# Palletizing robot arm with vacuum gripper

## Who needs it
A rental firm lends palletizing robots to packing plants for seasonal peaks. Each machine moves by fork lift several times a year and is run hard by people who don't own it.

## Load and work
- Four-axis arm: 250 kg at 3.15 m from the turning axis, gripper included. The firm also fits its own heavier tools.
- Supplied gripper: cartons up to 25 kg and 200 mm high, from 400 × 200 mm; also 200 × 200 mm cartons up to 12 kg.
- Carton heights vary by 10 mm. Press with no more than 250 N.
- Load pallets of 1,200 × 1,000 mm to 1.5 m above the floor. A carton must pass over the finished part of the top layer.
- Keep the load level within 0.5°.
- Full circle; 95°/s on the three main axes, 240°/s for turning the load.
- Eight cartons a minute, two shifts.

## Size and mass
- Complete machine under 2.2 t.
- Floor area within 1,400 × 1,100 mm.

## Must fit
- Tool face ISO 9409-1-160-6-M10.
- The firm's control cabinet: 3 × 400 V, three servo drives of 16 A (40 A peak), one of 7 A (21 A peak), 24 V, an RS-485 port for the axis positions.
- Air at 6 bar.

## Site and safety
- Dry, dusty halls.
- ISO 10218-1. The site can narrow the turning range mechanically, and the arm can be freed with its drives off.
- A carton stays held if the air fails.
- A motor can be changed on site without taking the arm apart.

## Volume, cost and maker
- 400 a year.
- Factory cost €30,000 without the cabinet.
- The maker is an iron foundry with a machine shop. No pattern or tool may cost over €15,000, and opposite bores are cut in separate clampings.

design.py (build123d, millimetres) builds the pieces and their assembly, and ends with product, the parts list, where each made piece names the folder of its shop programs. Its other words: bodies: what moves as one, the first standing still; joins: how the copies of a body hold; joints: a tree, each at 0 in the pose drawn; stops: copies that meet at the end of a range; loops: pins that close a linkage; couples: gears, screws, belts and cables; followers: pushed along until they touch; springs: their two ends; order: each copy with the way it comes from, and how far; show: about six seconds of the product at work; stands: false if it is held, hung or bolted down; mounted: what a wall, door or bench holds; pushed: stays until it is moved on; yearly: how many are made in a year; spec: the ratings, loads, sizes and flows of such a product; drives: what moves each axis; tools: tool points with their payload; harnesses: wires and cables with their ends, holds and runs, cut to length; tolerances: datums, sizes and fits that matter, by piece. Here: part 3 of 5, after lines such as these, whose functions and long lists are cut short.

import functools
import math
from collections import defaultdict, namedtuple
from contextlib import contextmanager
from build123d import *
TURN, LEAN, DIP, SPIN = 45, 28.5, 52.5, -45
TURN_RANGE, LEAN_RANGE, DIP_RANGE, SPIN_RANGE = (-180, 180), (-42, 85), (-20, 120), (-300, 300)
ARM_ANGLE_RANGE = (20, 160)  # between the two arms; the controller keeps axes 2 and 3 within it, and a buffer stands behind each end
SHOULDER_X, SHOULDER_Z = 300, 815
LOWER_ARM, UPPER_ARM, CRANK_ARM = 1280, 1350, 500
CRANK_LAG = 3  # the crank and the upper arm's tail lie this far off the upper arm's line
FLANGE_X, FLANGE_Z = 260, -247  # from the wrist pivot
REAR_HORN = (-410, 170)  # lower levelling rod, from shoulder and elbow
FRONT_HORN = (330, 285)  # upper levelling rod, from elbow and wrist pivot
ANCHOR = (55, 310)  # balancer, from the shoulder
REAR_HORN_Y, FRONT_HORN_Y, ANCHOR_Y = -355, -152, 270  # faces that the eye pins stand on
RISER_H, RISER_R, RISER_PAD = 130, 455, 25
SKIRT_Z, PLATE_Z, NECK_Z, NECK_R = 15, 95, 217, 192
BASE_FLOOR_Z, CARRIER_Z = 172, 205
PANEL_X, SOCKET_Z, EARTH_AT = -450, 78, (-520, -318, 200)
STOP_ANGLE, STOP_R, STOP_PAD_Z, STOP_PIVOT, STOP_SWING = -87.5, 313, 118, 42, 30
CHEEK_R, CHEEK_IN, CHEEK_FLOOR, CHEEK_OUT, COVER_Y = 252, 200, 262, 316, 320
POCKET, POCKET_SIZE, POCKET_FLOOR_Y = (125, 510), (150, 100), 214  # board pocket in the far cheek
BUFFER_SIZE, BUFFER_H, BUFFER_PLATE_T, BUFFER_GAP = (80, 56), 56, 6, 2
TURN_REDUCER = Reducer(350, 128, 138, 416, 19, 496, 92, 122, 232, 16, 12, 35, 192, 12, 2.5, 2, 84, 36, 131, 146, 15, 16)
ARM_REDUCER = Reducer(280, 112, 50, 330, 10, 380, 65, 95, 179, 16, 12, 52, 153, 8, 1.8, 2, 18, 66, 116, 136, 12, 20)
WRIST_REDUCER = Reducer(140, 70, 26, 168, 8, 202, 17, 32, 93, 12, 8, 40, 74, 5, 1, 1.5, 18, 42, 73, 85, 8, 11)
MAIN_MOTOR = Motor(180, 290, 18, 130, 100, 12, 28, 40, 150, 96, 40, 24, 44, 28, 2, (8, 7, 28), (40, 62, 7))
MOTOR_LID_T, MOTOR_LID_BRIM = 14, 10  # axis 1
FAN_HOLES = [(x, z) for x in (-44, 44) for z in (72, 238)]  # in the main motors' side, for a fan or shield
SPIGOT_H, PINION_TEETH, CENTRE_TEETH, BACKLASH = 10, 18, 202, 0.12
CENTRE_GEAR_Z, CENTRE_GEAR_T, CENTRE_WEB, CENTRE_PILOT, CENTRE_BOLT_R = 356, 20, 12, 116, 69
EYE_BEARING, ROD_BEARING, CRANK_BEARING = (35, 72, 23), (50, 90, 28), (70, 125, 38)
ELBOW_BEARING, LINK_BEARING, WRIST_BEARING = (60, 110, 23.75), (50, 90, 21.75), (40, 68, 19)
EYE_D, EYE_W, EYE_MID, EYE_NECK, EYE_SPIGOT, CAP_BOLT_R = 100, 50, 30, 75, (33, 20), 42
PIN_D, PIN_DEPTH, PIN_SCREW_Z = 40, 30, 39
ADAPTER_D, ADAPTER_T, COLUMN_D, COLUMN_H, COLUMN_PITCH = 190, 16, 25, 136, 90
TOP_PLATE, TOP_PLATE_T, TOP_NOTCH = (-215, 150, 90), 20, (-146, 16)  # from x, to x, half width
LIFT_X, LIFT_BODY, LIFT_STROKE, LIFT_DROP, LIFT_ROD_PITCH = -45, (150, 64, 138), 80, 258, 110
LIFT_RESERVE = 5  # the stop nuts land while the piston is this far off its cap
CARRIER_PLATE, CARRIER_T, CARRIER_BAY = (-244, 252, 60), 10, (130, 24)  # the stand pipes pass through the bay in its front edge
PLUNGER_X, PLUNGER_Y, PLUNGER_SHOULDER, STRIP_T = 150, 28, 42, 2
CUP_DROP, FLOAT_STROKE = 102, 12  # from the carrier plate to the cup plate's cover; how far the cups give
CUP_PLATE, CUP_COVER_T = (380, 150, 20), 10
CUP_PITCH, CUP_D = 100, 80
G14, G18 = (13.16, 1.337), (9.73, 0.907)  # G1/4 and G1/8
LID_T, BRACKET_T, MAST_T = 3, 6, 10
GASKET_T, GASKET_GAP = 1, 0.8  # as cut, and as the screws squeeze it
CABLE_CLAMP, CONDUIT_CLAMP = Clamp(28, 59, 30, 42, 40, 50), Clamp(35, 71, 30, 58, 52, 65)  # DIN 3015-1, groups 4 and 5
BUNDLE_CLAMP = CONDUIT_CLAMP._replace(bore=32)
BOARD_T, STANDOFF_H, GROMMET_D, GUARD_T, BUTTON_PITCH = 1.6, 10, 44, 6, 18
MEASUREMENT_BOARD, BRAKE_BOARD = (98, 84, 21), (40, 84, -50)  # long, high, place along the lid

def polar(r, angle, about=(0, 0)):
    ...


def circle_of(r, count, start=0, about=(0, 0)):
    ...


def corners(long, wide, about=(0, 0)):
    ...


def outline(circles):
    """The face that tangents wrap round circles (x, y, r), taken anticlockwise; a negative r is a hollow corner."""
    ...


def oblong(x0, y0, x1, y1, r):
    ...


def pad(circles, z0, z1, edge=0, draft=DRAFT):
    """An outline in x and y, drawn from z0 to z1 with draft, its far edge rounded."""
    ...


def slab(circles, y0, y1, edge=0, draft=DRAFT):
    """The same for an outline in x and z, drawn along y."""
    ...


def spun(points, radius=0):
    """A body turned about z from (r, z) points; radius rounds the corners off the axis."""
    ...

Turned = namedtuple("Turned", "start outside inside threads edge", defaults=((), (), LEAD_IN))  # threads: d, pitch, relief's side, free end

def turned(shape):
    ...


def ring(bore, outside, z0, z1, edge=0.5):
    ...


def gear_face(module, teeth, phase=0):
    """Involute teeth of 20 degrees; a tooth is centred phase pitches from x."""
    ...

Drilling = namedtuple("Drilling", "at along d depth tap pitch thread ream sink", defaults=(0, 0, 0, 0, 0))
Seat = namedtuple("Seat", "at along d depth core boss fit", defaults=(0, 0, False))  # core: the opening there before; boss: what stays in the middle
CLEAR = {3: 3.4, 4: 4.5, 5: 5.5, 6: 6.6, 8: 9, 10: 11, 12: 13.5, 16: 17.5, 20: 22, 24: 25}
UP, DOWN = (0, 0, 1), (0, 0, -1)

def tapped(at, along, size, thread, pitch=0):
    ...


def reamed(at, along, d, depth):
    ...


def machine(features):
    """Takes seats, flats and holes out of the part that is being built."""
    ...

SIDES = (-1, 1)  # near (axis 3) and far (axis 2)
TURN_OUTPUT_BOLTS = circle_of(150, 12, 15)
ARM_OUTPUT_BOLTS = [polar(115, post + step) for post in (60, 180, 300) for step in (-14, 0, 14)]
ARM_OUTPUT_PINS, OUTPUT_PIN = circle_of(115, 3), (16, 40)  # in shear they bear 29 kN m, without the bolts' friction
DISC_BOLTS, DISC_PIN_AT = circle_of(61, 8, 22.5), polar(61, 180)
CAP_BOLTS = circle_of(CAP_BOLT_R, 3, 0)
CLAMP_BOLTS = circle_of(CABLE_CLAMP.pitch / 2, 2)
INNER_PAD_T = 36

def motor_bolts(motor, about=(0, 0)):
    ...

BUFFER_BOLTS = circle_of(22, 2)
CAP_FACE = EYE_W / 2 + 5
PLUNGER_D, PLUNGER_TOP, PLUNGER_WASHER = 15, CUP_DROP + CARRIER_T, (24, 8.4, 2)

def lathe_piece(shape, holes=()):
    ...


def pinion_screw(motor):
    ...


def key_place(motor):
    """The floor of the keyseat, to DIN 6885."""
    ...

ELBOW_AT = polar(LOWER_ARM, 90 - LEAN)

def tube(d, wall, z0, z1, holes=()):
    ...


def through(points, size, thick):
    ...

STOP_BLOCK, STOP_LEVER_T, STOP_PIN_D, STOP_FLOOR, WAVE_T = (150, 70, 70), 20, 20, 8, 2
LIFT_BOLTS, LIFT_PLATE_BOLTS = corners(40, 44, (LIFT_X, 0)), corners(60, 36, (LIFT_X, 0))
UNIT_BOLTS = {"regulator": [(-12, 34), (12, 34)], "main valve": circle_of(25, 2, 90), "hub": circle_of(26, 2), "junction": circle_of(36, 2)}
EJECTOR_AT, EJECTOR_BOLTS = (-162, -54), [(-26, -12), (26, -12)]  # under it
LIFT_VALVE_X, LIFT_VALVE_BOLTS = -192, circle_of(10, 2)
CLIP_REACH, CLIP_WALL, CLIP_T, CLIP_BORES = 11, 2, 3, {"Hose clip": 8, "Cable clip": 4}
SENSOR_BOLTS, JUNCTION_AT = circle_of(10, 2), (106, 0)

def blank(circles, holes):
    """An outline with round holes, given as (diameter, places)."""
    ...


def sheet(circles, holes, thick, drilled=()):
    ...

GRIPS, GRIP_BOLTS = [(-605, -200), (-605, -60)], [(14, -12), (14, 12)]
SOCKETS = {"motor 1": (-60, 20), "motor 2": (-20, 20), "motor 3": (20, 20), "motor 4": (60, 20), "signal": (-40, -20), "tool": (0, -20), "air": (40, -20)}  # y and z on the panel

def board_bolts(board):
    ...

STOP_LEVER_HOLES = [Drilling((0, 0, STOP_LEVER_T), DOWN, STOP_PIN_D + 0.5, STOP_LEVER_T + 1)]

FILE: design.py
def make_stop_lever():
    """The ring's lug swings it aside until a wing lands, so that axis 1 can pass 180 degrees either way.
    In a runaway the blade bends over until the turret stands, and is then renewed.."""
    wing, wing_r = 62, 14
    lift = (wing * math.sin(math.radians(STOP_SWING)) + wing_r + STOP_FLOOR - STOP_PIVOT) / math.cos(math.radians(STOP_SWING))
    return sheet([(0, 0, 32), (wing, lift, wing_r), (50, 60, -20), (0, 204, 18), (-50, 60, -20), (-wing, lift, wing_r)], [], STOP_LEVER_T, STOP_LEVER_HOLES)


def make_tie_strip():
    """It seats the springs of two plungers; its tongue rises to a landing sensor as the cups give."""
    half, end, tongue, r = 22, PLUNGER_Y + 14, (72, 82, 26), 4  # the tongue's reach along x and y, and its width
    circles = [(r - half, r - tongue[1], r), (tongue[0] - r, r - tongue[1], r), (tongue[0] - r, tongue[2] - tongue[1] - r, r), (half + 2 * r, tongue[2] - tongue[1] + 2 * r, -2 * r), (half - r, end - r, r), (r - half, end - r, r)]
    return sheet(circles, [(PLUNGER_D + 0.5, circle_of(PLUNGER_Y, 2, 90))], STRIP_T)


CELL_AT = (-17.5, 0)
CELL_PEGS = [(CELL_AT[0] + s * 6, CELL_AT[1] + s * 23.2) for s in SIDES]


def bare_board(board, *holes):
    long, high, at = board
    return sheet(oblong(at - long / 2, -high / 2, at + long / 2, high / 2, 3), [(3.2, board_bolts(board)), *holes], BOARD_T)


def make_measurement_board():
    return bare_board(MEASUREMENT_BOARD, (2.6, CELL_PEGS))


def make_brake_release_board():
    return bare_board(BRAKE_BOARD)


# ---- Bought cycloidal reducers: the output face lies on z = 0, the motor toward +z

def disc_room(unit):
    """From the output plate, which bears the oil seal and a main bearing, to the rear plate, which bears the other."""
    return unit.case_from + unit.seal + 1 + unit.bearing, unit.length - unit.bearing - 4


def disc_middle(unit):
    return sum(disc_room(unit)) / 2


def crank_places(unit):
    return circle_of(unit.module * (unit.sun + unit.planet) / 2, 3)


def posts(unit, grow=0):
    r = 0.085 * unit.pin_r + grow
    return [[(*polar(0.5 * unit.pin_r, a), r), *[(*polar(0.75 * unit.pin_r, a + step), r) for step in (-14, 0, 14)]] for a in (60, 180, 300)]


def case_bore(unit):
    return 5 * round((2 * unit.case + unit.carrier) / 15)


def disc_thickness(unit):
    return disc_middle(unit) - disc_room(unit)[0] - 0.3


def journal_of(unit):
    return 2 * round(0.11 * unit.pin_r)


def reducer_case(unit, groove_z):
    outside, (near, far), top = case_bore(unit), disc_room(unit), max(unit.length - 4, unit.flange_to + 12)
    with BuildPart() as case:
        add(turned(Turned(unit.case_from, [(unit.case, unit.flange_from), (unit.flange, unit.flange_to), (unit.case, top)], [(outside, near), (2 * unit.pin_r, far), (outside, top)], edge=0.5)))
        with BuildSketch(Plane.XY.offset(near + 1)):
            with PolarLocations(unit.pin_r, unit.pins):
                Circle(unit.pin_d / 2)
        extrude(amount=far - near - 2)
        with BuildSketch(Plane.XY.offset(unit.flange_from)):
            with PolarLocations(unit.screw_r, unit.screws):
                Circle(CLEAR[unit.screw] / 2)
        extrude(amount=unit.flange_to - unit.flange_from, mode=Mode.SUBTRACT)
        add(seal_groove(unit.case, groove_z), mode=Mode.SUBTRACT)
    return case.part


def seal_groove(d, z):
    return tube(d + 2, CORD_GROOVE + 1, z - 2, z + 2)


def reducer_carrier(unit, holes):
    near, far = disc_room(unit)
    with BuildPart() as carrier:
        for z0, z1 in ((0, near), (far, unit.length)):
            add(turned(Turned(z0, [(unit.carrier, z1)], [(unit.bore, z1)] if z0 or unit.bore > 100 else ())))
        for post in posts(unit):
            add(pad(post, 2, unit.length - 2, draft=0))
        with BuildSketch(Plane.XY.offset(4)):
            with Locations(crank_places(unit)):
                Circle(journal_of(unit) / 2 + 0.03)
        extrude(amount=unit.length, mode=Mode.SUBTRACT)
        machine(holes)
    return carrier.part


def reducer_crankshaft(unit):
    with BuildPart() as shaft:
        extrude(Pos(0, 0, unit.gear_from) * gear_face(unit.module, unit.planet, 0.5), unit.gear_to - unit.gear_from, dir=UP)
        add(pad([(0, 0, journal_of(unit) / 2)], 4.1, unit.gear_to + 1, draft=0))
        for s in SIDES:  # eccentrics with their needle cages
            add(pad([(0, s * unit.throw, journal_of(unit) * 0.75)], disc_middle(unit), disc_middle(unit) + s * (disc_thickness(unit) + 0.2), draft=0))
    return shaft.part


def cycloid_disc(unit):
    """One lobe fewer than the case has pins; the second disc is the same, turned over."""
    count, rim = 8 * (unit.pins - 1), []
    for k in range(count):
        t = 360 * k / count
        pin, swing = Vector(polar(unit.pin_r, t)), Vector(polar(unit.throw, 90 + unit.pins * t))
        rim.append(pin - swing - (pin - swing * unit.pins).normalized() * (unit.pin_d / 2 + 0.25))
    lobes = [Edge.make_three_point_arc(rim[k], rim[k + 1], rim[(k + 2) % count]) for k in range(0, count, 2)]
    holes = [outline(post).outer_wire() for post in posts(unit, unit.throw + 0.7)]
    holes += [Wire.make_circle(r, Plane((*p, 0))) for r, p in [(unit.bore / 2 + 1, (0, 0)), *[(journal_of(unit) * 0.75 + 0.03, p) for p in crank_places(unit)]]]
    with BuildPart() as disc:
        extrude(Pos(0, 0, 0.15) * Face(Wire(lobes), holes), disc_thickness(unit), dir=UP)
    return disc.part


def main_bearing(unit):
    return ring(unit.carrier + 0.06, case_bore(unit), 0, unit.bearing)


def output_seal(unit):
    """A steel-cased radial oil seal; its sprung lip runs on the carrier's ground rim."""
    return lip_seal((unit.carrier, case_bore(unit), unit.seal))


def make_turn_reducer_sun():
    unit = TURN_REDUCER
    seat = CENTRE_GEAR_Z - CARRIER_Z
    with BuildPart() as sun:
        extrude(Pos(0, 0, unit.gear_from) * gear_face(unit.module, unit.sun), unit.gear_to - unit.gear_from, dir=UP)
        add(turned(Turned(disc_room(unit)[1] + 2, [(unit.bore - 0.06, unit.length + 0.1), (158, seat), (CENTRE_PILOT, seat + CENTRE_WEB - 2)])))
        Cylinder(50, 4 * seat, mode=Mode.SUBTRACT)
        machine(SUN_HOLES)
    return sun.part


CORD, CORD_GROOVE = 3, 2.4
SUN_HOLES = [tapped((*p, CENTRE_GEAR_Z - CARRIER_Z), DOWN, 8, 16) for p in circle_of(CENTRE_BOLT_R, 6)]
TURN_CARRIER_HOLES = [tapped((*p, 0), UP, 16, 26) for p in TURN_OUTPUT_BOLTS]
ARM_CARRIER_HOLES = [*through(ARM_OUTPUT_BOLTS, 16, ARM_REDUCER.length), *[Drilling((*p, 0), UP, OUTPUT_PIN[0], OUTPUT_PIN[1] / 2) for p in ARM_OUTPUT_PINS]]
WRIST_CARRIER_HOLES = [*[tapped((*p, 0), UP, 10, 15) for p in DISC_BOLTS], reamed((*DISC_PIN_AT, 0), UP, 10, 13)]
CASE_GROOVES = {TURN_REDUCER: TURN_REDUCER.flange_to + 6, ARM_REDUCER: ARM_REDUCER.flange_from - 12, WRIST_REDUCER: WRIST_REDUCER.flange_to + 8}


# ---- Bought servo motors: the flange lies on z = 0, the shaft points to -z, the cables leave toward -y


def motor_section(motor, grow=0):
    """A square with a flute at each corner, through which the flange screws are reached."""
    half, flute = motor.square / 2 + grow, motor.bolt_r / math.sqrt(2) - motor.screw - 1
    with BuildSketch() as section:
        Rectangle(2 * half, 2 * half)
        chamfer(section.vertices(), half - flute + 6)
        with Locations(motor_bolts(motor)):
            Circle(motor.screw + 2, mode=Mode.SUBTRACT)
    return section.sketch


def motor_stations(motor):
    """Ends of the front bearing, stator, brake and rear bearing along the motor."""
    back = motor.length - motor.cover
    return [round(back * f) for f in (0.03, 0.1, 0.15, 0.7, 0.73, 0.89, 0.92, 0.98)]

def motor_housing(motor):
    a, b, c, d, e, f, g, h = motor_stations(motor)
    with BuildPart() as housing:
        extrude(motor_section(motor), motor.length - motor.cover)
        extrude(blank(oblong(*[-motor.square / 2] * 2, *[motor.square / 2] * 2, 16), [(CLEAR[motor.screw], motor_bolts(motor))]), motor.flange, dir=UP)
        add(turned(Turned(-SPIGOT_H, [(motor.spigot, 2)])))
        add(seal_groove(motor.spigot, -SPIGOT_H / 2), mode=Mode.SUBTRACT)
        add(turned(Turned(-20, [(motor.seal[1], motor.seal[2] - SPIGOT_H), (motor.shaft + 0.1, a), (2 * motor.shaft, b + 3), (motor.stator, f), (2 * motor.shaft, h), (motor.shaft + 2, motor.length)], edge=0)), mode=Mode.SUBTRACT)
        if motor is MAIN_MOTOR:
            machine([tapped((x, motor.square / 2, z), (0, -1, 0), 6, 9) for x, z in FAN_HOLES])
    return housing.part


def glands(motor):
    """Mouths of the power gland and the signal gland."""
    return [(x, -motor.square / 2 - 22, motor.length - motor.cover / 2) for x in (15, -15)]


def motor_lid_plan(motor):
    """The upright motor's lid overhangs the body, but not the glands' mouths; it is flush on the side where the crank passes."""
    flush, brim, corner, r = motor.square / 2 + 1, motor.square / 2 + MOTOR_LID_BRIM, 24, 10
    half = [(brim - r - corner, r - brim, r), (brim - r, r + corner - brim, r), (brim - r, flush - r - corner, r), (brim - r - corner, flush - r, r)]
    return half + [(-x, y, r) for x, y, r in half[::-1]]


def motor_cover(motor, upright=False):
    back, top = motor.length - motor.cover, motor.length + MOTOR_LID_T * upright
    with BuildPart() as cover:
        if upright:
            extrude(Pos(0, 0, back) * motor_section(motor), motor.cover)
            add(pad(motor_lid_plan(motor), motor.length - 4, top, 4, 3))
            with Locations([(*p, top) for p in motor_bolts(motor)]):  # a long key reaches the flange's screws through these
                Hole(HEADS[motor.screw][0] / 2 + 1)
        else:
            extrude(Pos(0, 0, back) * motor_section(motor, 1), motor.cover - 6)
            add(pad([(*polar(motor.square / 2 - 16, 22.5 + 45 * k), 12) for k in range(8)], motor.length - 6, top, 3, 20))
        add(pad([(0, 0, motor.stator / 2 - 4)], back, motor.length - 5, draft=0), mode=Mode.SUBTRACT)
        with Locations((0, -motor.square / 2 - 3, back + motor.cover / 2)):
            Box(72, 10, motor.cover - 8)
        for (x, y, z), r in zip(glands(motor), (11, 9)):
            with BuildSketch(Plane.XZ.offset(-y)):
                with Locations((x, z)):
                    RegularPolygon(r, 6)
            extrude(amount=-16)
        with Locations([(*p, top) for p in circle_of(motor.square / 2 - 17, 4, 22.5)]):
            Cylinder(4.5, 5)
    return cover.part


def motor_rotor(motor):
    a, b, c, d, e, f, g, h = motor_stations(motor)
    with BuildPart() as rotor:
        add(turned(Turned(-motor.nose, [(motor.shaft, b + 0.05), (motor.shaft + 8, c + 10), (motor.gap - 2, d - 10), (motor.shaft + 8, g - 0.05), (motor.shaft, h + 1), (20, motor.length - 12)],
                          [(motor.shank, motor.shank_length - motor.nose + 2), (0, motor.length - 12)], edge=0.5)))
        with Locations((0, 0, -motor.nose)):
            Box(motor.key[0], motor.shank / 2 + motor.key[1] / 2, motor.shank_length, align=(Align.CENTER, Align.MIN, Align.MIN), mode=Mode.SUBTRACT)
        machine(rotor_holes(motor))
    return rotor.part


def rotor_holes(motor):
    return [tapped((0, 0, motor.shank_length - motor.nose + 2), UP, pinion_screw(motor), 20)]


def motor_stator(motor):
    a, b, c, d, e, f, g, h = motor_stations(motor)
    with BuildPart() as stator:
        add(turned(Turned(c, [(motor.stator - 12, c + 10), (motor.stator, d - 10), (motor.stator - 12, d)], [(motor.gap + 8, c + 10), (motor.gap, d - 10), (motor.gap + 8, d)], edge=2)))
    return stator.part


def motor_brake(motor):
    return ring(motor.shaft + 8.4, motor.stator - 8, *motor_stations(motor)[4:6], 2)


def motor_resolver(motor):
    return ring(20.6, 52, motor.length - motor.cover, motor.length - 14)


def motor_bearing(motor):
    return ring(motor.shaft + 0.06, 2 * motor.shaft, 0, motor_stations(motor)[7] - motor_stations(motor)[6])


# ---- Other bought parts

Taper = namedtuple("Taper", "cone cup cone_edge cup_edge roller rollers angle lean apex reach")
TAPERS = {ELBOW_BEARING: Taper(22, 19, 2, 1.5, 11.8, 19, 14.931, 13.126, -170.172, 187.151),
          LINK_BEARING: Taper(20, 17, 1.5, 1.5, 9.4, 20, 15.996, 14.12, -127.99, 143.474),
          WRIST_BEARING: Taper(19, 14.5, 1, 1, 6.6, 22, 13.856, 12.358, -114.304, 126.157)}


def taper_cup(size):
    """A taper roller bearing's outer ring, its back on z = 0."""
    t = TAPERS[size]
    slope, standing = math.tan(math.radians(t.angle)), (Align.CENTER, Align.CENTER, Align.MIN)
    with BuildPart() as cup:
        Cylinder(size[1] / 2, t.cup, align=standing)
        fillet(cup.edges().filter_by(GeomType.CIRCLE).sort_by(Axis.Z)[0], t.cup_edge)
        Cone(0.04 - t.apex * slope, 0.04 + (t.cup - t.apex) * slope, t.cup, align=standing, mode=Mode.SUBTRACT)
    return cup.part


def taper_cone(size):
    """Its inner ring, with cage and rollers."""
    (bore, outside, wide), t = size, TAPERS[size]
    half = math.radians(t.angle - t.lean)
    long, low, high = 0.68 * t.cone, wide - 0.87 * t.cone, wide - 0.19 * t.cone
    r_low, r_high = ((z - t.apex) * math.tan(math.radians(t.lean) - half) + 0.05 for z in (low, high))
    cage, flare = (bore + outside) / 4 + 0.2 * t.roller, 0.41 * t.cone * math.tan(math.radians(t.lean))
    thin, rib = 0.12 * t.roller, 0.35 * t.roller
    with BuildPart() as cone:
        with Locations((0, 0, (low + high) / 2)):
            Cone(cage - flare, cage + flare, 0.82 * t.cone)
            Cone(cage - flare - thin, cage + flare - thin, 0.82 * t.cone, mode=Mode.SUBTRACT)
        with Locations([Rot(0, 0, 360 * k / t.rollers) * Pos(0, 0, t.apex) * Rot(0, t.lean, 0) * Pos(0, 0, t.reach) for k in range(t.rollers)]):
            Cone((t.reach - long / 2) * math.tan(half), (t.reach + long / 2) * math.tan(half), long)
        add(spun([(bore / 2, wide - t.cone), (r_low + thin, wide - t.cone), (r_low + thin, low), (r_low, low), (r_high, high), (r_high + rib, high), (r_high + rib, wide), (bore / 2, wide)]))
        fillet(cone.edges().filter_by(GeomType.CIRCLE).group_by(Axis.Z)[-1].sort_by(SortBy.RADIUS)[0], t.cone_edge)
    return cone.part


def sealed_ring(size, inner):
    """A sealed bearing's ring, about z = 0; the inner one has the rolling elements."""
    bore, outside, wide = size
    mid, race, way = (bore + outside) / 4, (outside - bore) / 8, -1 if inner else 1
    seat = bore / 2 if inner else outside / 2
    half = [(seat, wide / 2 - 1), (seat - way, wide / 2), (mid + way * 0.5, wide / 2), (mid + way * 0.5, 0.35 * wide + way * 0.02), (mid + race + way * 0.02, 0.35 * wide + way * 0.02)]
    return spun(half + [(r, -z) for r, z in half[::-1]])


def lip_seal(size):
    bore, outside, wide = size
    return spun([(bore / 2 + 1, 0), (outside / 2, 0), (outside / 2, wide), (outside / 2 - 2, wide), (outside / 2 - 2, 2), (bore / 2 + 3, 2), (bore / 2 + 3, wide - 1), (bore / 2, wide - 1), (bore / 2, wide - 3)])


def lock_nut(size):
    thread, outside, wide, _ = size
    with BuildPart() as nut:
        add(ring(thread, outside, 0, wide, 1))
        with PolarLocations(outside / 2, 4):
            Box(5, 6, 3 * wide, mode=Mode.SUBTRACT)
    return nut.part


def make_neck_v_ring():
    return ring(TURN_REDUCER.carrier, TURN_REDUCER.carrier + 13, NECK_Z - CARRIER_Z, TURN_REDUCER.case_from)


def o_ring(bore, cord):
    with BuildPart() as seal:
        Torus((bore + cord) / 2, cord / 2)
    return seal.part


HEADS = {3: (5.5, 2.5), 4: (7, 3), 5: (8.5, 4), 6: (10, 5), 8: (13, 6), 10: (16, 8), 12: (18, 10), 16: (24, 14), 20: (30, 17), 24: (36, 19)}  # ISO 4762: head, key


def hexagon(across, z0, z1):
    with BuildPart() as prism:
        with BuildSketch(Plane.XY.offset(z0)):
            RegularPolygon(across / 2, 6, major_radius=False)
        extrude(amount=z1 - z0)
    return prism.part


def screw(name):
    standard, size, length = SCREWS[name]
    with BuildPart() as piece:
        add(spun([(0, -length), (size / 2 - 0.6, -length), (size / 2, 0.6 - length), (size / 2, 0), (0, 0)]))
        if standard == "ISO4017":
            add(hexagon(1.5 * size, 0, 15))
        elif standard == "ISO4026":
            add(hexagon(size / 2, -size / 2, 0), mode=Mode.SUBTRACT)
        else:
            head, key = HEADS[size]
            add(spun([(0, 0), (head / 2, 0), (head / 2, 0.9 * size), (head / 2 - 0.1 * size, size), (0, size)]))
            add(hexagon(key, 0.45 * size, size), mode=Mode.SUBTRACT)
    return piece.part


def hex_piece(across, high, bore=0, depth=0, stud=(0, 0)):
    """A hexagon on z = 0 with a hole from its top and a stud (diameter, length) under it."""
    with BuildPart() as piece:
        add(hexagon(across, 0, high))
        if stud[0]:
            add(pad([(0, 0, stud[0] / 2)], 0, -stud[1], draft=0))
        if bore:
            add(pad([(0, 0, bore / 2)], high, high - depth, draft=0), mode=Mode.SUBTRACT)
    return piece.part


def make_wave_washer():
    half, thick = 17, 0.5
    with BuildPart() as washer:
        with BuildSketch(Plane.XZ):
            with BuildLine():
                for z in (0, thick):
                    ThreePointArc((-half, z), (0, z + WAVE_T - thick), (half, z))
                for s in SIDES:
                    Line((s * half, 0), (s * half, thick))
            make_face()
        extrude(amount=half, both=True)
        add(ring(STOP_PIN_D + 1, 32, -1, WAVE_T + 1), mode=Mode.INTERSECT)
    return washer.part


def make_oil_plug():
    with BuildPart() as plug:
        add(turned(Turned(-12, [(16, 0), (21, 3)], edge=0.5)))
        add(hexagon(8, -4.5, 3), mode=Mode.SUBTRACT)
    return plug.part


def make_taper_plug():
    with BuildPart() as plug:
        add(turned(Turned(-10, [(16, 0)], edge=0.5)))
        add(hexagon(8, -5, 0), mode=Mode.SUBTRACT)
    return plug.part


def make_diamond_pin():
    """Its lower half bears only along y, across the line to the round dowel."""
    with BuildPart() as pin:
        add(turned(Turned(0, [(9.98, 12), (10.02, 24)])))  # g6 and p6
        with BuildSketch():
            Circle(6)
            Polygon((4, 0), (0, 8), (-4, 0), (0, -8), align=None, mode=Mode.SUBTRACT)
        extrude(amount=12, mode=Mode.SUBTRACT)
    return pin.part


def make_serrated_washer():
    with BuildPart() as washer:
        add(tube(15, 3.3, 0, EARTH_WASHER_T))
        with PolarLocations(7.5, 18):
            Box(3.4, 0.5, 3, mode=Mode.SUBTRACT)
    return washer.part


EARTH_WASHER_T, EARTH_RING_T = 0.8, 1


def make_drain_coupling():
    return lathe_piece(Turned(-12, [(16, 0), (34, 12), (24, 26), (32, 48)]))


BUFFER_PLAN = oblong(*[s * size / 2 for s in SIDES for size in BUFFER_SIZE], 6)


def make_buffer_plate():
    return sheet(BUFFER_PLAN, [(CLEAR[8], BUFFER_BOLTS)], BUFFER_PLATE_T)


def make_buffer():
    with BuildPart() as block:
        add(pad(BUFFER_PLAN, BUFFER_PLATE_T, BUFFER_H, 3))
        machine([Seat((*p, 0), UP, 14, BUFFER_H) for p in BUFFER_BOLTS])
    return block.part


def make_lid_grip():
    with BuildPart() as grip:
        add(sheet(oblong(-24, -24, 24, 24, 6), [(CLEAR[5], GRIP_BOLTS)], 10))
        add(slab([(-12, 12, 9), (-26, 52, 8), (-40, 58, 5), (-40, 44, -6)], -22, 22, draft=0))
    return grip.part


def cable_clamp(size, hole):
    """A block clamp that stands on z = 0; the cable runs along y."""
    with BuildPart() as clamp:
        add(sheet(oblong(-size.long / 2, -size.wide / 2, size.long / 2, size.wide / 2, 5), [(hole, circle_of(size.pitch / 2, 2))], size.high))
        add(slab([(0, size.high / 2, size.bore / 2)], -20, 20, draft=0), mode=Mode.SUBTRACT)
    return clamp.part


def make_panel_socket():
    return lathe_piece(Turned(-20, [(20, 0), (30, 4), (23, 20)], [(0, 18.5), (19, 20)], edge=0.5))


def make_button_cap():
    return lathe_piece(Turned(-1.5, [(10.5, 0), (9.3, LID_T), (13, LID_T + 2)], [(7, LID_T + 0.8), (0, LID_T + 2)], edge=0.3))  # 0.8 clear of the button


FEEDBACK_D, SIGNAL_D = 7.3, 9
GROMMET_HOLES = [*[(-x, y, FEEDBACK_D) for x, y in corners(17, 22)], (0, 0, SIGNAL_D)]


def make_cable_grommet():
    """It has a lip on each side of the wall, and seals each cable in a hole of its own."""
    wall = POCKET_FLOOR_Y - CHEEK_IN
    return lathe_piece(Turned(-wall - 3, [(GROMMET_D + 7, -wall), (GROMMET_D + 3, 0), (GROMMET_D + 9, 3)]), [Drilling((x, y, 3), DOWN, d, wall + 7) for x, y, d in GROMMET_HOLES])


def make_suction_cup():
    """Wide but low, as its height is lost to the stack."""
    outside = [(8.3, -6), (8.3, -14), (35, -22.2), (35, -24), (22, -32), (CUP_D / 2, -43)]
    inside = [(CUP_D / 2 - 3, -43), (18, -32), (31.5, -23.1), (5.5, -15.5), (5.5, -6)]
    return spun(outside + inside)


def make_cup_fitting():
    with BuildPart() as fitting:
        add(spun([(0, -14), (5.5, -14), (5.5, -3), (G14[0] / 2, -3), (G14[0] / 2, 8.7), (G14[0] / 2 - 0.8, 9.5), (0, 9.5)]))
        add(hexagon(17, -6, 0))
        Cylinder(3, 40, mode=Mode.SUBTRACT)
    return fitting.part


def peg(at, along, d, long, edge=0):
    """A round boss that stands on that point."""
    return Plane(at, z_dir=along) * pad([(0, 0, d / 2)], 0, long, edge, 0)


def cuboid(x0, y0, z0, x1, y1, z1, corner=3, edge=1):
    return pad(oblong(x0, y0, x1, y1, corner), z0, z1, edge, 0)


# Push-in fittings stand on z = 0; an elbow's mouth looks toward -y
Fitting = namedtuple("Fitting", "thread stud across tube mouth out")
FITTINGS = {"Hose elbow": Fitting(G14, 7, 17, 8, (0, -24, 19), (0, -1, 0)), "Hose fitting": Fitting(G14, 7, 17, 8, (0, 0, 18), UP),
            "Pilot elbow": Fitting(G18, 6, 13, 6, (0, -20, 15), (0, -1, 0)), "Pilot fitting": Fitting(G18, 6, 13, 6, (0, 0, 16), UP),
            "Speed controller": Fitting(G18, 6, 13, 6, (0, 0, 30), UP)}
NEEDLE_Z, NEEDLE_BOSS, NEEDLE_NUT, NEEDLE_KNOB = 14, (10, 12), (8, 14), (8, 18, 22)  # sizes across, and how far each stands off the axis
STAND_PIPE_H, ZONES = 110, ("left", "right")


def push_in(name):
    size = FITTINGS[name]
    mouth, back, sleeve, bore = Vector(size.mouth), -Vector(size.out), size.tube + 5, size.tube - 2.4
    reach = -mouth.Y or mouth.Z
    with BuildPart() as fitting:
        add(hex_piece(size.across, size.stud, stud=(size.thread[0], size.stud)))
        if mouth.Y:
            add(peg((0, 0, 0), UP, sleeve + 1, mouth.Z + size.tube, 3))
        add(peg(mouth + back * 3, back, sleeve, reach - 3))
        add(peg(mouth, back, size.tube + 2, 4))  # the release ring on its collet
        add(peg(mouth, back, sleeve, 1.5))
        add(peg((0, 0, -size.stud), UP, bore + 0.4, size.stud + mouth.Z + 2), mode=Mode.SUBTRACT)
        add(peg(mouth, back, bore, reach), mode=Mode.SUBTRACT)
    return fitting.part


def make_speed_controller():
    """Air enters the lift cylinder freely and leaves it past a needle, which is set to the lift's speed and locked by its nut."""
    needle = Plane((0, 0, NEEDLE_Z), z_dir=FRONT)
    with BuildPart() as valve:
        add(push_in("Speed controller"))
        add(needle * turned(Turned(2.5, [NEEDLE_BOSS, (4, NEEDLE_KNOB[1]), NEEDLE_KNOB[::2]], edge=0.5)))
        add(needle * hexagon(NEEDLE_NUT[0], NEEDLE_BOSS[1], NEEDLE_NUT[1]))
    return valve.part


def make_stand_pipe():
    with BuildPart() as pipe:
        add(hex_piece(22, 12, stud=(G14[0], 8)))
        add(turned(Turned(10, [(18, 18), (13, STAND_PIPE_H - 14), (18, STAND_PIPE_H)])))
        add(peg((0, 0, STAND_PIPE_H), DOWN, G14[0], 10), mode=Mode.SUBTRACT)
        Cylinder(4, 3 * STAND_PIPE_H, mode=Mode.SUBTRACT)
    return pipe.part


def lead_clip(d):
    with BuildPart() as clip:
        add(sheet(oblong(-6, -5, CLIP_REACH, 5, 2), [(CLEAR[4], [(0, 0)])], CLIP_T))
        add(slab([(CLIP_REACH, d / 2 + CLIP_WALL + 0.5, d / 2 + CLIP_WALL)], -5, 5, draft=0))
        add(slab([(CLIP_REACH, d / 2 + CLIP_WALL + 0.5, d / 2)], -6, 6, draft=0), mode=Mode.SUBTRACT)
    return clip.part


# ---- The gripper's bought units inside

LEFT, RIGHT, FRONT, BACK = (-1, 0, 0), (1, 0, 0), (0, -1, 0), (0, 1, 0)
UNIT_FOOT, SOCKET_H, GLAND_H = 7, 6, 9
LIFT_PLATE_T, LIFT_PISTON = 25, (-118, -104)
LIFT_LOCK = (14, 12, 10, 6)  # the stub by which the end lock holds the raised piston: diameter and length, and those of its neck
LIFT_SLOTS, LIFT_SLOT, LIFT_SENSOR_H = (-60, -12, 12), (6, 4), 110
REGULATOR_BODY, REGULATOR_PORT_Z = (22, 20, 54, 96), 75  # half sizes, underside, top
MAIN_VALVE_BODY, COIL, COIL_PLUG = (25, 18, 40), (24, 18, 60, 112), (86, 28, 71, 58)  # the plug: its end, its side, its gland's place and mouth
LIFT_VALVE_BODY, LIFT_VALVE_SEAT = (18, 24, -8, 84), 16  # half width, thickness, underside, top; where its screws' heads bear
EJECTOR_BODY, EJECTOR_CAP, EJECTOR_NOZZLES = (38, 28, 72), 22, (-31, -57)  # half sizes, height
HUB_BODY, JUNCTION_BODY = (15, 12, 132), (22, 14, 52)
SENSOR_BODY, SENSOR_SEAT, SENSOR_GAP = (17, 20, 17), 16, FLOAT_STROKE + 2  # half width, thickness, top; it switches at 8 mm

# Air ports: the fitting, where it stands, and the way that an elbow is swivelled
AirPort = namedtuple("AirPort", "fitting at out toward", defaults=(None,))
AIR_PORTS = {
    "regulator": {"in": AirPort("Hose elbow", (0, -REGULATOR_BODY[1], REGULATOR_PORT_Z), FRONT, (1, 0, -1.2)), "out": AirPort("Hose elbow", (0, REGULATOR_BODY[1], REGULATOR_PORT_Z), BACK, LEFT)},
    "main valve": {"in": AirPort("Hose fitting", (MAIN_VALVE_BODY[0], 0, 20), RIGHT), "ejector": AirPort("Hose fitting", (-MAIN_VALVE_BODY[0], 0, 20), LEFT),
                   "lift": AirPort("Pilot elbow", (12, -MAIN_VALVE_BODY[1], 24), FRONT, RIGHT)},
    "lift valve": {name: AirPort("Pilot fitting", (LIFT_VALVE_BODY[0], -LIFT_VALVE_BODY[1] / 2, z), RIGHT) for name, z in (("supply", 26), ("down", 44), ("up", 62))},
    "lift": {name: AirPort("Speed controller", (x, -LIFT_BODY[1] / 2, -30), FRONT, DOWN) for name, x in (("down", -24), ("up", 24))},
    "ejector": {"air": AirPort("Hose fitting", (-EJECTOR_BODY[0] - EJECTOR_CAP, 14, -24), LEFT), "left": AirPort("Hose elbow", (-EJECTOR_BODY[0] - 10, 2 - EJECTOR_BODY[1], -15), FRONT, LEFT),
                "right": AirPort("Hose elbow", (27, -EJECTOR_BODY[1], -58), FRONT, (4, 0, 3))}}
# For the gauge and the silencers
OTHER_PORTS = {"regulator": [tapped((REGULATOR_BODY[0], 0, REGULATOR_PORT_Z), LEFT, G18[0], 8, G18[1])],
               "lift valve": [tapped((-LIFT_VALVE_BODY[0], -LIFT_VALVE_BODY[1] / 2, 64), RIGHT, G14[0], 10, G14[1])],
               "ejector": [tapped((-EJECTOR_BODY[0] - EJECTOR_CAP, -11, z), RIGHT, G14[0], 12, G14[1]) for z in EJECTOR_NOZZLES]}
# Sockets and glands: the plug, where it stands, and the way out
Socket = namedtuple("Socket", "plug at out")
SOCKETS_OF = {
    "hub": {"tool": Socket("M12 12", (HUB_BODY[0], 0, 112), RIGHT),
            **{name: Socket(plug, (0, -HUB_BODY[1], 28 + 21 * k), FRONT) for k, (name, plug) in enumerate(
                (("carrier", "M12 4"), ("lift valve", "M12 4"), ("main valve", "M12 4"), ("ejector", "M12 8"), ("lift", "M12 4")))}},
    "lift valve": {"coil": Socket("M8 3", (-LIFT_VALVE_BODY[0] - 10, -LIFT_VALVE_BODY[1] / 2, 20), LEFT)},
    "ejector": {"control": Socket("M12 8", (28, EJECTOR_BODY[1], -26), BACK)},
    "junction": {"hub": Socket("M8 4", (JUNCTION_BODY[0], -4, 42), RIGHT), "left": Socket("lead", (-JUNCTION_BODY[0], 0, 38), LEFT), "right": Socket("lead", (-JUNCTION_BODY[0], 0, 22), LEFT)}}
SENSOR_LEAD = (8, 4, 11)


def air_threads(unit):
    sizes = {name: FITTINGS[port.fitting] for name, port in AIR_PORTS[unit].items()}
    return [tapped(port.at, tuple(-Vector(port.out)), sizes[name].thread[0], sizes[name].stud + 2, sizes[name].thread[1]) for name, port in AIR_PORTS[unit].items()] + OTHER_PORTS.get(unit, [])


LIFT_BODY_HOLES = [*[tapped((x - LIFT_X, y, 0), DOWN, 8, 18) for x, y in LIFT_BOLTS], *air_threads("lift"),
                   Drilling((0, LIFT_BODY[1] / 2, LIFT_PISTON[1] + LIFT_STROKE + LIFT_LOCK[3] / 2), FRONT, 6, 8)]  # the last one leads to the end lock's release
LIFT_PLATE_HOLES = [tapped((x - LIFT_X, y, -LIFT_DROP), UP, 8, 18) for x, y in LIFT_PLATE_BOLTS]
EJECTOR_HOLES = [*[tapped((*p, 0), DOWN, 5, 12) for p in EJECTOR_BOLTS], *air_threads("ejector")]


def add_sockets(unit):
    """Adds the unit's sockets and glands to the part that is being built."""
    for plug, at, out in SOCKETS_OF[unit].values():
        d = 12 if plug.startswith("M12") else 8
        add(Plane(at, z_dir=out) * hexagon(d + 3, -1, 2.5))
        add(peg(at, out, d, GLAND_H, 2) if plug == "lead" else peg(at, out, d, SOCKET_H))


def add_cover_screws(points, out, d=6):
    for at in points:
        add(peg(at, out, d, 2, 0.6))
        add(Plane(at, z_dir=out) * hexagon(d / 2, 0.5, 2), mode=Mode.SUBTRACT)


def make_filter_regulator():
    long, wide, under, top = REGULATOR_BODY
    with BuildPart() as unit:
        add(cuboid(-long, -wide, under, long, wide, top, 5, 2))
        add(spun([(0, 9), (4, 9), (4, 15), (13, 17), (18, 24), (18, under - 8), (19.5, under - 8), (19.5, under), (0, under)]))  # bowl and drain
        with Locations((0, 0, 35)), PolarLocations(18, 6, 30):
            Box(3, 5, 16, mode=Mode.SUBTRACT)  # sight slots
        add(turned(Turned(top - 1, [(36, top + 5), (28, top + 10), (34, top + 36)], edge=1.5)))  # bonnet and knob
        with Locations((0, 0, top + 26)), PolarLocations(18, 12):
            Cylinder(2.5, 24, mode=Mode.SUBTRACT)
        add(cuboid(-long + 2, wide + 1, 0, long - 2, wide + 22, UNIT_FOOT))  # foot and stand
        add(cuboid(-long + 6, wide - 0.2, 0, long - 6, wide + 5, under + 8, 2))
        machine([*air_threads("regulator"), *through(UNIT_BOLTS["regulator"], 5, UNIT_FOOT)])
    return unit.part


def make_pressure_gauge():
    with BuildPart() as gauge:
        add(hex_piece(14, 5, stud=(G18[0], 6)))
        add(turned(Turned(4, [(38, 16), (40, 20)], [(0, 18.5), (35, 20)], edge=0.5)))
    return gauge.part


def make_main_valve_body():
    long, wide, high = MAIN_VALVE_BODY
    with BuildPart() as valve:
        add(cuboid(-9, -wide - 14, 0, 9, wide + 14, UNIT_FOOT, 6))
        add(cuboid(6 - long, -wide, 0, long - 6, wide, high - 7, 2, 0))
        add(Plane((0, 0, 20), z_dir=RIGHT) * hexagon(26, -long, long))
        add(cuboid(4 - long, -wide - 2, high - 7, long - 4, wide + 2, high, 6, 2))  # diaphragm cover
        add_cover_screws([(*p, high) for p in corners(28, 26)], UP)
        add(hexagon(19, high, high + 8))
        add(peg((0, 0, high), UP, 14, COIL[3] - high))  # armature tube, and the nut that holds the coil
        add(hexagon(17, COIL[3], COIL[3] + 4))
        machine([*air_threads("main valve"), *through(UNIT_BOLTS["main valve"], 5, UNIT_FOOT)])
    return valve.part


def make_main_valve_coil():
    long, wide, under, top = COIL
    with BuildPart() as coil:
        add(cuboid(-long, -wide, under, long, wide, top, 4, 2))
        add(peg((0, 0, under), DOWN, 22, under - MAIN_VALVE_BODY[2] - 8))
        for s in SIDES:  # the yoke lies in a recess on each side
            add(slab(oblong(7 - long, under + 7, long - 7, top - 7, 3), s * wide, s * (wide - 1), draft=0), mode=Mode.SUBTRACT)
        add(peg((0, 0, 0), UP, 14.1, top), mode=Mode.SUBTRACT)
    return coil.part


def make_main_valve_plug():
    """EN 175301-803 form A, with its gland downward."""
    (end, side, gland_x, mouth_z), root, top = COIL_PLUG, COIL[0], COIL[3] - 1
    with BuildPart() as plug:
        add(Plane((root, 0, top - side / 2), z_dir=RIGHT) * cuboid(-side / 2 - 1, -side / 2 - 1, 0, side / 2 + 1, side / 2 + 1, 4))
        add(Plane((root, 0, top - side / 2), z_dir=RIGHT) * cuboid(1 - side / 2, 1 - side / 2, 0, side / 2 - 1, side / 2 - 1, side + 2))  # suppressor adapter
        add(Plane((root, 0, top - side / 2), z_dir=RIGHT) * cuboid(-side / 2, -side / 2, side, side / 2, side / 2, end - root, 4, 2))
        add_cover_screws([(end, 0, top - side / 2)], RIGHT)
        with Locations((gland_x, 0)):
            add(turned(Turned(mouth_z, [(14, mouth_z + 12), (22, top - side + 4)], edge=2)))
            add(hexagon(19, mouth_z + 4, mouth_z + 11))
    return plug.part


def make_lift_valve():
    """It stands upright on the top plate's front edge, its screws on z = 0."""
    half, thick, under, top = LIFT_VALVE_BODY
    with BuildPart() as valve:
        add(cuboid(-half, -thick, under, half, 0, top - 8, 2))
        add(cuboid(1 - half, 1 - thick, top - 9, half - 1, -1, top - 2, 3, 2))  # spring cap
        add_cover_screws([(s * 10, -thick / 2, top - 2) for s in SIDES], UP, 5)
        add(cuboid(-half - 10, 2 - thick, 8, 2 - half, -2, 34, 3, 2))  # pilot solenoid
        add(slab(oblong(5 - half, 32, half - 5, top - 14, 2), -thick, 0.8 - thick, draft=0), mode=Mode.SUBTRACT)
        add(peg((-4, -thick, 20), FRONT, 9, 2.5, 0.8))  # manual override
        with Locations((-4, -thick - 2.5, 20)):
            Box(10, 2.4, 1.2, mode=Mode.SUBTRACT)
        add_sockets("lift valve")
        machine([*air_threads("lift valve"), *sunk_screw_holes(LIFT_VALVE_BOLTS, thick, LIFT_VALVE_SEAT)])
    return valve.part


def sunk_screw_holes(points, thick, seat):
    """For M4 screws through a unit that lies against y = 0."""
    return [Seat((x, -thick, z), BACK, d, depth) for x, z in points for d, depth in ((8, thick - seat), (CLEAR[4], thick))]


def make_vacuum_ejector():
    """Two nozzles lie one above the other; each has its valves, check valve and vacuum switch."""
    long, wide, high = EJECTOR_BODY
    with BuildPart() as ejector:
        add(cuboid(-long, -wide, 0, long, wide, 6 - high, 3, 0))
        for s in SIDES:  # pilot valves of suction and blow-off
            add(cuboid(s * 18 - 16, 4 - wide, 7 - high, s * 18 + 16, wide - 4, -high, 3, 2))
        add(cuboid(-long - EJECTOR_CAP, 2 - wide, -3, 4 - long, wide - 2, 1 - high, 3, 2))  # exhaust cap
        add_cover_screws([(-long - EJECTOR_CAP, y, z) for y, z in ((-17, -10), (17, -9), (17, 10 - high))], LEFT)
        for z in (-16, -38):  # each vacuum switch has a window and two keys
            add(slab(oblong(6 - long, z - 9, 16, z + 9, 2), 1 - wide, -wide - 2.5, 1, 0))
            add(slab(oblong(10 - long, z - 5, -4, z + 5, 1), -wide - 2.5, -wide - 1.5, draft=0), mode=Mode.SUBTRACT)
            for x in (2, 10):
                add(peg((x, -wide, z), FRONT, 5, 4, 1))
        with Locations([(long, 0, -14 - 8 * k) for k in range(6)]):
            Box(3, 2 * wide - 14, 3, mode=Mode.SUBTRACT)
        add_sockets("ejector")
        machine(EJECTOR_HOLES)
    return ejector.part


def silencer(d, long):
    with BuildPart() as body:
        add(hex_piece(17, 5, stud=(G14[0], 8)))
        add(turned(Turned(5, [(d, long)], edge=2)))
        with Locations((0, 0, (long + 5) / 2)), PolarLocations(d / 2, 10):
            Box(3, 2.5, long - 15, mode=Mode.SUBTRACT)
    return body.part


def lidded_box(unit, size, corner):
    """A potted distributor with a foot, the seam of its lid, and its sockets."""
    (long, wide, high), foot = size, UNIT_BOLTS[unit][0][0] + 7
    with BuildPart() as box:
        add(cuboid(-foot, 2 - wide, 0, foot, wide - 2, UNIT_FOOT, 8))
        add(slab([(1 - long, 1, 1), (long - 1, 1, 1), (long - corner, high - corner, corner), (corner - long, high - corner, corner)], wide - 3, -wide, 0.8, 0))
        add(slab(oblong(1.5 - long, 1.5, long - 1.5, high - 1.5, corner - 1), wide - 4, wide, 1, 0))
        add_sockets(unit)
        machine(through(UNIT_BOLTS[unit], 5, UNIT_FOOT))
    return box.part


def make_sensor_hub():
    with BuildPart() as hub:
        add(lidded_box("hub", HUB_BODY, 6))
        for _, (x, y, z), out in SOCKETS_OF["hub"].values():
            if out == FRONT:
                add(peg((x + 11, y, z + 7), out, 3, 1))  # a lamp for each socket
    return hub.part


def make_junction_box():
    long, wide, high = JUNCTION_BODY
    with BuildPart() as box:
        add(lidded_box("junction", JUNCTION_BODY, 6))
        add_cover_screws([(6 - long, -wide, high - 6), (long - 6, -wide, high - 6), (long - 6, -wide, 6)], FRONT, 5)
    return box.part


def make_landing_sensor():
    """It lies against the carrier plate's front edge, its screws on z = 0, and looks down at a tie strip's tongue."""
    half, thick, top = SENSOR_BODY
    face = PLUNGER_SHOULDER + STRIP_T + SENSOR_GAP - CUP_DROP - CARRIER_T / 2
    with BuildPart() as sensor:
        add(cuboid(-half, -thick, face + 12, half, 0, top, 2.5, 2))
        add(cuboid(0.8 - half, 0.8 - thick, face + 12, half - 0.8, -0.8, face, 2.5, 1.5))  # sensing cap
        add(peg((0, -thick, top - 7), FRONT, 4, 1.2, 1))  # lamp
        add(peg(SENSOR_LEAD, FRONT, 7, 6))
        machine(sunk_screw_holes(SENSOR_BOLTS, thick, SENSOR_SEAT))
    return sensor.part


def make_lift_sensor():
    """Its own screws wedge it in a slot of the cylinder. It reads the piston's place."""
    wide, deep = LIFT_SLOT
    with BuildPart() as sensor:
        Box(wide, deep, LIFT_SENSOR_H, align=(Align.CENTER, Align.MAX, Align.CENTER))
        Box(13, 10, LIFT_SENSOR_H, align=(Align.CENTER, Align.MIN, Align.CENTER))
    return sensor.part


def make_lift_cylinder_body():
    long, wide, high = LIFT_BODY
    with BuildPart() as body:
        add(pad(oblong(-long / 2, -wide / 2, long / 2, wide / 2, 4), 0, -high, draft=0))
        with Locations([(x, s * wide / 2, -high / 2) for x in LIFT_SLOTS for s in SIDES]):
            Box(LIFT_SLOT[0], 2 * LIFT_SLOT[1], high, mode=Mode.SUBTRACT)
        with Locations([(x, -wide / 2, z) for x in (-34, 34) for z in (-68, -114)]):
            Cylinder(4, 10, rotation=(90, 0, 0), mode=Mode.SUBTRACT)
        for s in SIDES:
            add(pad([(s * LIFT_ROD_PITCH / 2, 0, 10.03)], -2, -high, draft=0), mode=Mode.SUBTRACT)
        add(turned(Turned(-high, [(16.06, LIFT_PISTON[0] - LIFT_RESERVE), (40.06, LIFT_PISTON[1] + LIFT_STROKE), (LIFT_LOCK[0] + 0.4, LIFT_PISTON[1] + LIFT_STROKE + LIFT_LOCK[1] + 1)], edge=0)), mode=Mode.SUBTRACT)
        machine(LIFT_BODY_HOLES)
    return body.part


def make_lift_cylinder_rods():
    with BuildPart() as rods:
        add(pad(oblong(-73, -29, 73, 29, 4), -LIFT_DROP, LIFT_PLATE_T - LIFT_DROP, draft=0))
        for s in SIDES:
            add(pad([(s * LIFT_ROD_PITCH / 2, 0, 10)], -LIFT_DROP, -LIFT_STROKE - 4, draft=0))
        add(turned(Turned(-LIFT_DROP, [(16, LIFT_PISTON[0]), (40, LIFT_PISTON[1]), (LIFT_LOCK[2], LIFT_PISTON[1] + LIFT_LOCK[3]), (LIFT_LOCK[0], LIFT_PISTON[1] + LIFT_LOCK[1])], edge=0)))
        machine(LIFT_PLATE_HOLES)
    return rods.part


# ---- Screws: standard, size, length. Socket screws are 12.9; all screws and studs go in with sealing thread lock

TIE_SCREW = (24, 380)
SCREWS = {"Foot bolt": ("ISO4017", 24, 130), "Grease screw": ("ISO4026", 10, 10), "Plunger stud": ("ISO4026", 8, 25),
          **{f"Screw M{size}x{length}": ("ISO4762", size, length) for size, length in (
              (3, 6), (3, 12), (4, 12), (4, 25), (5, 16), (5, 20), (5, 30), (5, 60), (6, 16), (6, 25), (6, 50), (6, 65), (8, 10), (8, 16), (8, 20), (8, 25), (8, 30), (8, 90), (10, 20), (10, 30),
              (12, 16), (12, 30), (12, 35), (12, 55), (12, 90), (12, 110), (16, 35), (16, 55), (16, 140), (20, 50), TIE_SCREW)}}

# ---- Frames of the links, as drawn

TURRET = Pos(0, 0, RISER_H)
BASE = TURRET * Rot(0, 0, -TURN)
SHOULDER = TURRET * Pos(SHOULDER_X, 0, SHOULDER_Z)
LOWER = SHOULDER * Rot(0, LEAN - 90, 0)
CRANK = SHOULDER * Rot(0, DIP - CRANK_LAG - 180, 0)
ELBOW = SHOULDER * Pos(ELBOW_AT[0], 0, ELBOW_AT[1])
UPPER = ELBOW * Rot(0, DIP, 0)
WRIST = UPPER * Pos(UPPER_ARM, 0, 0) * Rot(0, -DIP, 0)
ROD = CRANK * Pos(CRANK_ARM, 0, 0) * Rot(0, LEAN + 90 + CRANK_LAG - DIP, 0)
LOWER_ROD = SHOULDER * Pos(REAR_HORN[0], REAR_HORN_Y - EYE_MID, REAR_HORN[1]) * Rot(0, LEAN, 0)  # z runs along each rod
UPPER_ROD = ELBOW * Pos(FRONT_HORN[0], FRONT_HORN_Y - EYE_MID, FRONT_HORN[1]) * Rot(0, DIP + 90, 0)
BALANCER = ELBOW * Pos(0, ANCHOR_Y + EYE_MID, 0) * Rot(0, math.degrees(math.atan2(ANCHOR[0] - ELBOW_AT[0], ANCHOR[1] - ELBOW_AT[1])), 0)
TOOL = WRIST * Pos(FLANGE_X, 0, FLANGE_Z) * Rot(0, 0, SPIN)
TOP = TOOL * Pos(0, 0, -ADAPTER_T - COLUMN_H)  # upper face of the gripper's top plate
LIFT = TOP * Pos(LIFT_X, 0, -TOP_PLATE_T)
CARRIER = LIFT * Pos(-LIFT_X, 0, -LIFT_DROP)  # upper face of the carrier plate
CUP_COVER = CARRIER * Pos(LIFT_X, 0, -CARRIER_T - CUP_DROP)
CUP_UNDER = CUP_COVER * Pos(0, 0, -CUP_COVER_T - GASKET_GAP - CUP_PLATE[2])
PANEL = BASE * Plane((PANEL_X, 0, SOCKET_Z), x_dir=(0, -1, 0), z_dir=(-1, 0, 0)).location  # z points out to the rear
SOCKET_PLACES = {name: PANEL * Pos(-y, z) for name, (y, z) in SOCKETS.items()}
OVER = Rot(180, 0, 0)


def sideways(frame, x, y, z, side):
    """A place in that frame whose z points to the near (-1) or far (1) side, with y up."""
    return frame * Plane((x, y, z), x_dir=(-side, 0, 0), z_dir=(0, side, 0)).location


def flipped(points):
    return [(x, -y) for x, y in points]


def point(frame, *p):
    return [round(v, 4) for v in (frame * Pos(*p or (0, 0, 0))).position]


def way(frame, direction=UP):
    return [round(v, 7) for v in (frame * Pos(direction)).position - frame.position]


# ---- Where each copy goes, on which body, and in which order

places, bodies = defaultdict(list), defaultdict(list)
order, joins, joints, couples = [], [], [], []
benches = [order]


def put(piece, body, *frames):
    names = [f"{piece}-{len(places[piece]) + k + 1}" for k in range(len(frames))]
    places[piece] += frames
    bodies[body] += names
    return names


def step(names, frame=None, travel=0, direction=UP):
    benches[-1].append({"put": names, **({"from": way(frame, direction), "travel": travel} if travel else {})})
    return names


def fit(piece, body, frame, travel=0, direction=UP, at=((0, 0),), z=0, join=None):
    """Puts copies at those places of a frame, coming from a direction in it."""
    names = step(put(piece, body, *[frame * Pos(x, y, z) for x, y in at]), frame, travel, direction)
    joins.extend([name, *join] for name in names if join)
    return names[0]


def screws(size, length, body, frame, at=((0, 0),), z=0):
    return fit(f"Screw M{size}x{length}", body, frame, length + 5, UP, at, z)


@contextmanager
def bench(name, frame=None, travel=0, direction=UP):
    """What is put inside is built aside, and then goes in as one."""
    benches.append([])
    yield
    steps = benches.pop()
    benches[-1].append({"group": name, "steps": steps})
    step([f"@{name}"], frame, travel, direction)


def hinge(name, on, moves, frame, direction=UP, **more):
    joints.append({"name": name, "type": "hinge", "on": on, "moves": moves, "at": point(frame), "axis": way(frame, direction), **more})


def against(travel):
    return [-end for end in travel[::-1]]


def bearing(piece, frame, outer, inner, travel, direction=UP):
    """outer and inner: the body of each ring, and the copy it is pressed into or onto; None for a sliding seat."""
    rings = [put(f"{piece} {ring_name} ring", body, frame)[0] for ring_name, (body, _) in (("outer", outer), ("inner", inner))]
    joins.extend([name, seat, "press"] for name, (_, seat) in zip(rings, (outer, inner)) if seat)
    step(rings, frame, travel, direction)


def twist(frame, other):
    """How far the other frame is turned about the first one's z."""
    x = way(frame.inverse() * other, (1, 0, 0))
    return math.degrees(math.atan2(x[1], x[0]))


def reducer(piece, unit, axis, carrier, case, hand):
    """A reducer between two (body, frame); hand is the case's turn about the carrier's z for one of the axis. Gives the input's frame, a crankshaft and the carrier."""
    frame, swing = carrier[1], unit.pins * twist(carrier[1], case[1])
    near, far = disc_room(unit)
    names = put(f"{piece} case", *case) + put(f"{piece} carrier", *carrier)
    names += put(f"{piece} main bearing", case[0], *[case[1] * Pos(0, 0, z) for z in (near - unit.bearing, far)])
    names += put(f"{piece} oil seal", case[0], case[1] * Pos(0, 0, unit.case_from))
    names += put(f"{piece} O-ring", case[0], case[1] * Pos(0, 0, CASE_GROOVES[unit]))
    for k, p in enumerate(crank_places(unit)):
        shaft = f"{axis} crankshaft {k + 1}"
        names += put(f"{piece} crankshaft", shaft, frame * Pos(*p) * Rot(0, 0, swing))
        hinge(shaft, carrier[0], shaft, frame * Pos(*p, disc_middle(unit)))
    shafts = names[-3:]
    for k, s in enumerate(SIDES[::-1]):
        disc, centre = f"{axis} cycloid disc {k + 1}", frame * Pos(*polar(s * unit.throw, 90 + swing), disc_middle(unit))
        names += put(f"{piece} cycloid disc", disc, centre * Rot(90 - 90 * s, 0, 0))
        hinge(disc, f"{axis} crankshaft 1", disc, centre * Pos(*crank_places(unit)[0], s * 5), range=sorted(-hand * unit.pins * end for end in TRAVEL[axis]))
        couples.append({"follows": disc, "drive": axis, "ratio": -hand * unit.pins, "between": [names[-1], names[0] if unit is TURN_REDUCER else names[1]], "unit": True})
    couples.extend({"follows": f"{axis} crankshaft {k + 1}", "drive": disc, "ratio": -1, "between": [shaft, names[-1]], "unit": True} for k, shaft in enumerate(shafts))
    sun = frame * Rot(0, 0, -swing * unit.planet / unit.sun)
    if unit is TURN_REDUCER:
        names += put("Turn reducer sun", "centre gear", sun)
    step(names)
    return sun, shafts[0], names[1]

def motor(piece, unit, axis, body, frame, rotor_turn, gear, screw_length, cover="end cover"):
    """A servo motor with its pinion, screwed down on that frame."""
    rotor, turning, stations = f"{axis} rotor", frame * Rot(0, 0, rotor_turn), motor_stations(unit)
    nose = turning * Pos(0, 0, -unit.nose)
    with bench(f"{axis} motor", frame, 110):
        names = [put(f"{piece} {part}", body, frame)[0] for part in ("housing", "stator", "brake", "resolver", cover)]
        names += put(f"{piece} bearing", body, *[frame * Pos(0, 0, z - stations[7] + stations[6]) for z in (stations[1], stations[7])])
        names += put(f"{piece} O-ring", body, frame * Pos(0, 0, -SPIGOT_H / 2))
        names += put(f"{piece} oil seal", body, frame * Pos(0, 0, unit.seal[2] - SPIGOT_H) * OVER)  # DIN 3760 A, its lip toward the oil
        step(names + put(f"{piece} rotor", rotor, turning))
        with bench(f"{axis} pinion", nose, 60, DOWN):
            name = fit(gear, rotor, nose)
            fit(f"{gear} key", rotor, nose * key_place(unit).location, 10)
        screws(pinion_screw(unit), 90 if unit is MAIN_MOTOR else 60, rotor, nose * OVER, z=unit.face)
    screws(unit.screw, screw_length, body, frame, motor_bolts(unit), unit.flange)
    hinge(rotor, body, rotor, frame * Pos(0, 0, stations[1]))
    motors[axis] = frame, unit, names[4]
    return name


def eye_place(rod, along, neck, side):
    """A rod eye on a rod's line: its neck toward +z (1) or -z (-1), its cap to that side."""
    return rod * Plane((0, 0, along), x_dir=(0, 0, neck), z_dir=(0, side, 0)).location


def close_eye(eye, body, pin_body):
    """The nut clamps the bearing's inner ring, the cap its outer ring."""
    bearing("Eye bearing", eye, (body, None), (pin_body, None), 45)
    fit("Lock nut KM7", pin_body, eye, 25, z=EYE_BEARING[2] / 2)
    fit("Eye cap", body, eye, 25)
    screws(5, 16, body, eye, CAP_BOLTS, CAP_FACE)
    fit("Grease screw", body, eye, 15, z=CAP_FACE + 7)


def eye_seal(eye, body, eye_copy):
    fit("Pivot seal", body, eye, 15, DOWN, z=1 - EYE_W / 2, join=(eye_copy, "press"))


def levelling_rod(name, tube_piece, rod, length, sides):
    eyes = [eye_place(rod, 0, 1, sides[0]), eye_place(rod, length, -1, sides[1])]
    with bench(name, rod, 70, (0, -1, 0)):
        tube_copy = fit(tube_piece, name, rod)
        copies = [fit("Rod eye", name, eye, 30, (-1, 0, 0), join=(tube_copy, "weld")) for eye in eyes]  # MAG, in a jig that holds the length
        for eye, copy in zip(eyes, copies):
            eye_seal(eye, name, copy)
    return [(eye, name) for eye in eyes]


def clamp(name, piece, body, seat, path=None):
    """A cable clamp on its seat; one inside an arm is brought in along a path, held through the window beside it, and screwed from outside."""
    size = {"Conduit clamp": CONDUIT_CLAMP, "Bundle clamp": BUNDLE_CLAMP}.get(piece, CABLE_CLAMP)
    if path:
        benches[-1].append({"put": put(piece, body, seat), "path": path})
        screws(6, size.screw, body, seat * OVER, CLAMP_BOLTS, INNER_PAD_T)
    else:
        fit(piece, body, seat, 20)
        screws(6, size.screw, body, seat, circle_of(size.pitch / 2, 2), size.high)
    holds[name] = {"by": f"{piece}-{len(places[piece])}", "at": point(seat, 0, 0, size.high / 2), "along": way(seat, (0, 1, 0))}


def buffers(body, frame, *seats):
    """The drives' peak torque squeezes one by a quarter; at half its height it has taken 1.7 kJ, and a loaded axis at full speed brings 1.4."""
    for seat in (frame * seat.location for seat in seats):
        block, plate = step(put("Buffer", body, seat) + put("Buffer plate", body, seat), seat, 10)
        joins.append([block, plate, "glue"])  # they come bonded
        fit("Screw M8x16", body, seat, BUFFER_H + 15, at=BUFFER_BOLTS, z=BUFFER_PLATE_T)


def eye_pin(body, place, casting):
    fit("Eye pin", body, place, 45, join=(casting, "press"))
    screws(12, 90, body, place, z=PIN_SCREW_Z)


def mouth_of(frame, hole):
    return frame * Plane(hole.at, z_dir=-Vector(hole.along)).location


def fittings(unit):
    """Screws the push-in fittings into a unit's ports."""
    for name, port in AIR_PORTS[unit].items():
        seat = UNIT_PLACES[unit] * Plane(port.at, x_dir=Vector(port.out).cross(Vector(port.toward or UP)), z_dir=port.out).location
        hose_ends[unit, name] = fit(port.fitting, "tool", seat, 12), "fitting", seat, *FITTINGS[port.fitting][-2:]


def clip(name, piece, body, seat):
    copy = fit(piece, body, seat, 10)
    screws(4, 12, body, seat, z=CLIP_T)
    clips[name] = {"by": copy, "at": point(seat, CLIP_REACH, 0, CLIP_BORES[piece] / 2 + CLIP_WALL + 0.5), "along": way(seat, (0, 1, 0))}


TRAVEL = {f"axis {k}": [end - drawn for end in limits] for k, (drawn, limits) in enumerate(((TURN, TURN_RANGE), (LEAN, LEAN_RANGE), (DIP, DIP_RANGE), (SPIN, SPIN_RANGE)), 1)}
BEND = [90 + LEAN - DIP - end for end in ARM_ANGLE_RANGE[::-1]]  # of the elbow
motors, holds, clips, hose_ends = {}, {}, {}, {}
Y = (0, 1, 0)
bodies["base"] = []

# Axis 1: the gearing is screwed to the turret from below, and the base to its carrier
fit("Riser plate", "base", BASE)
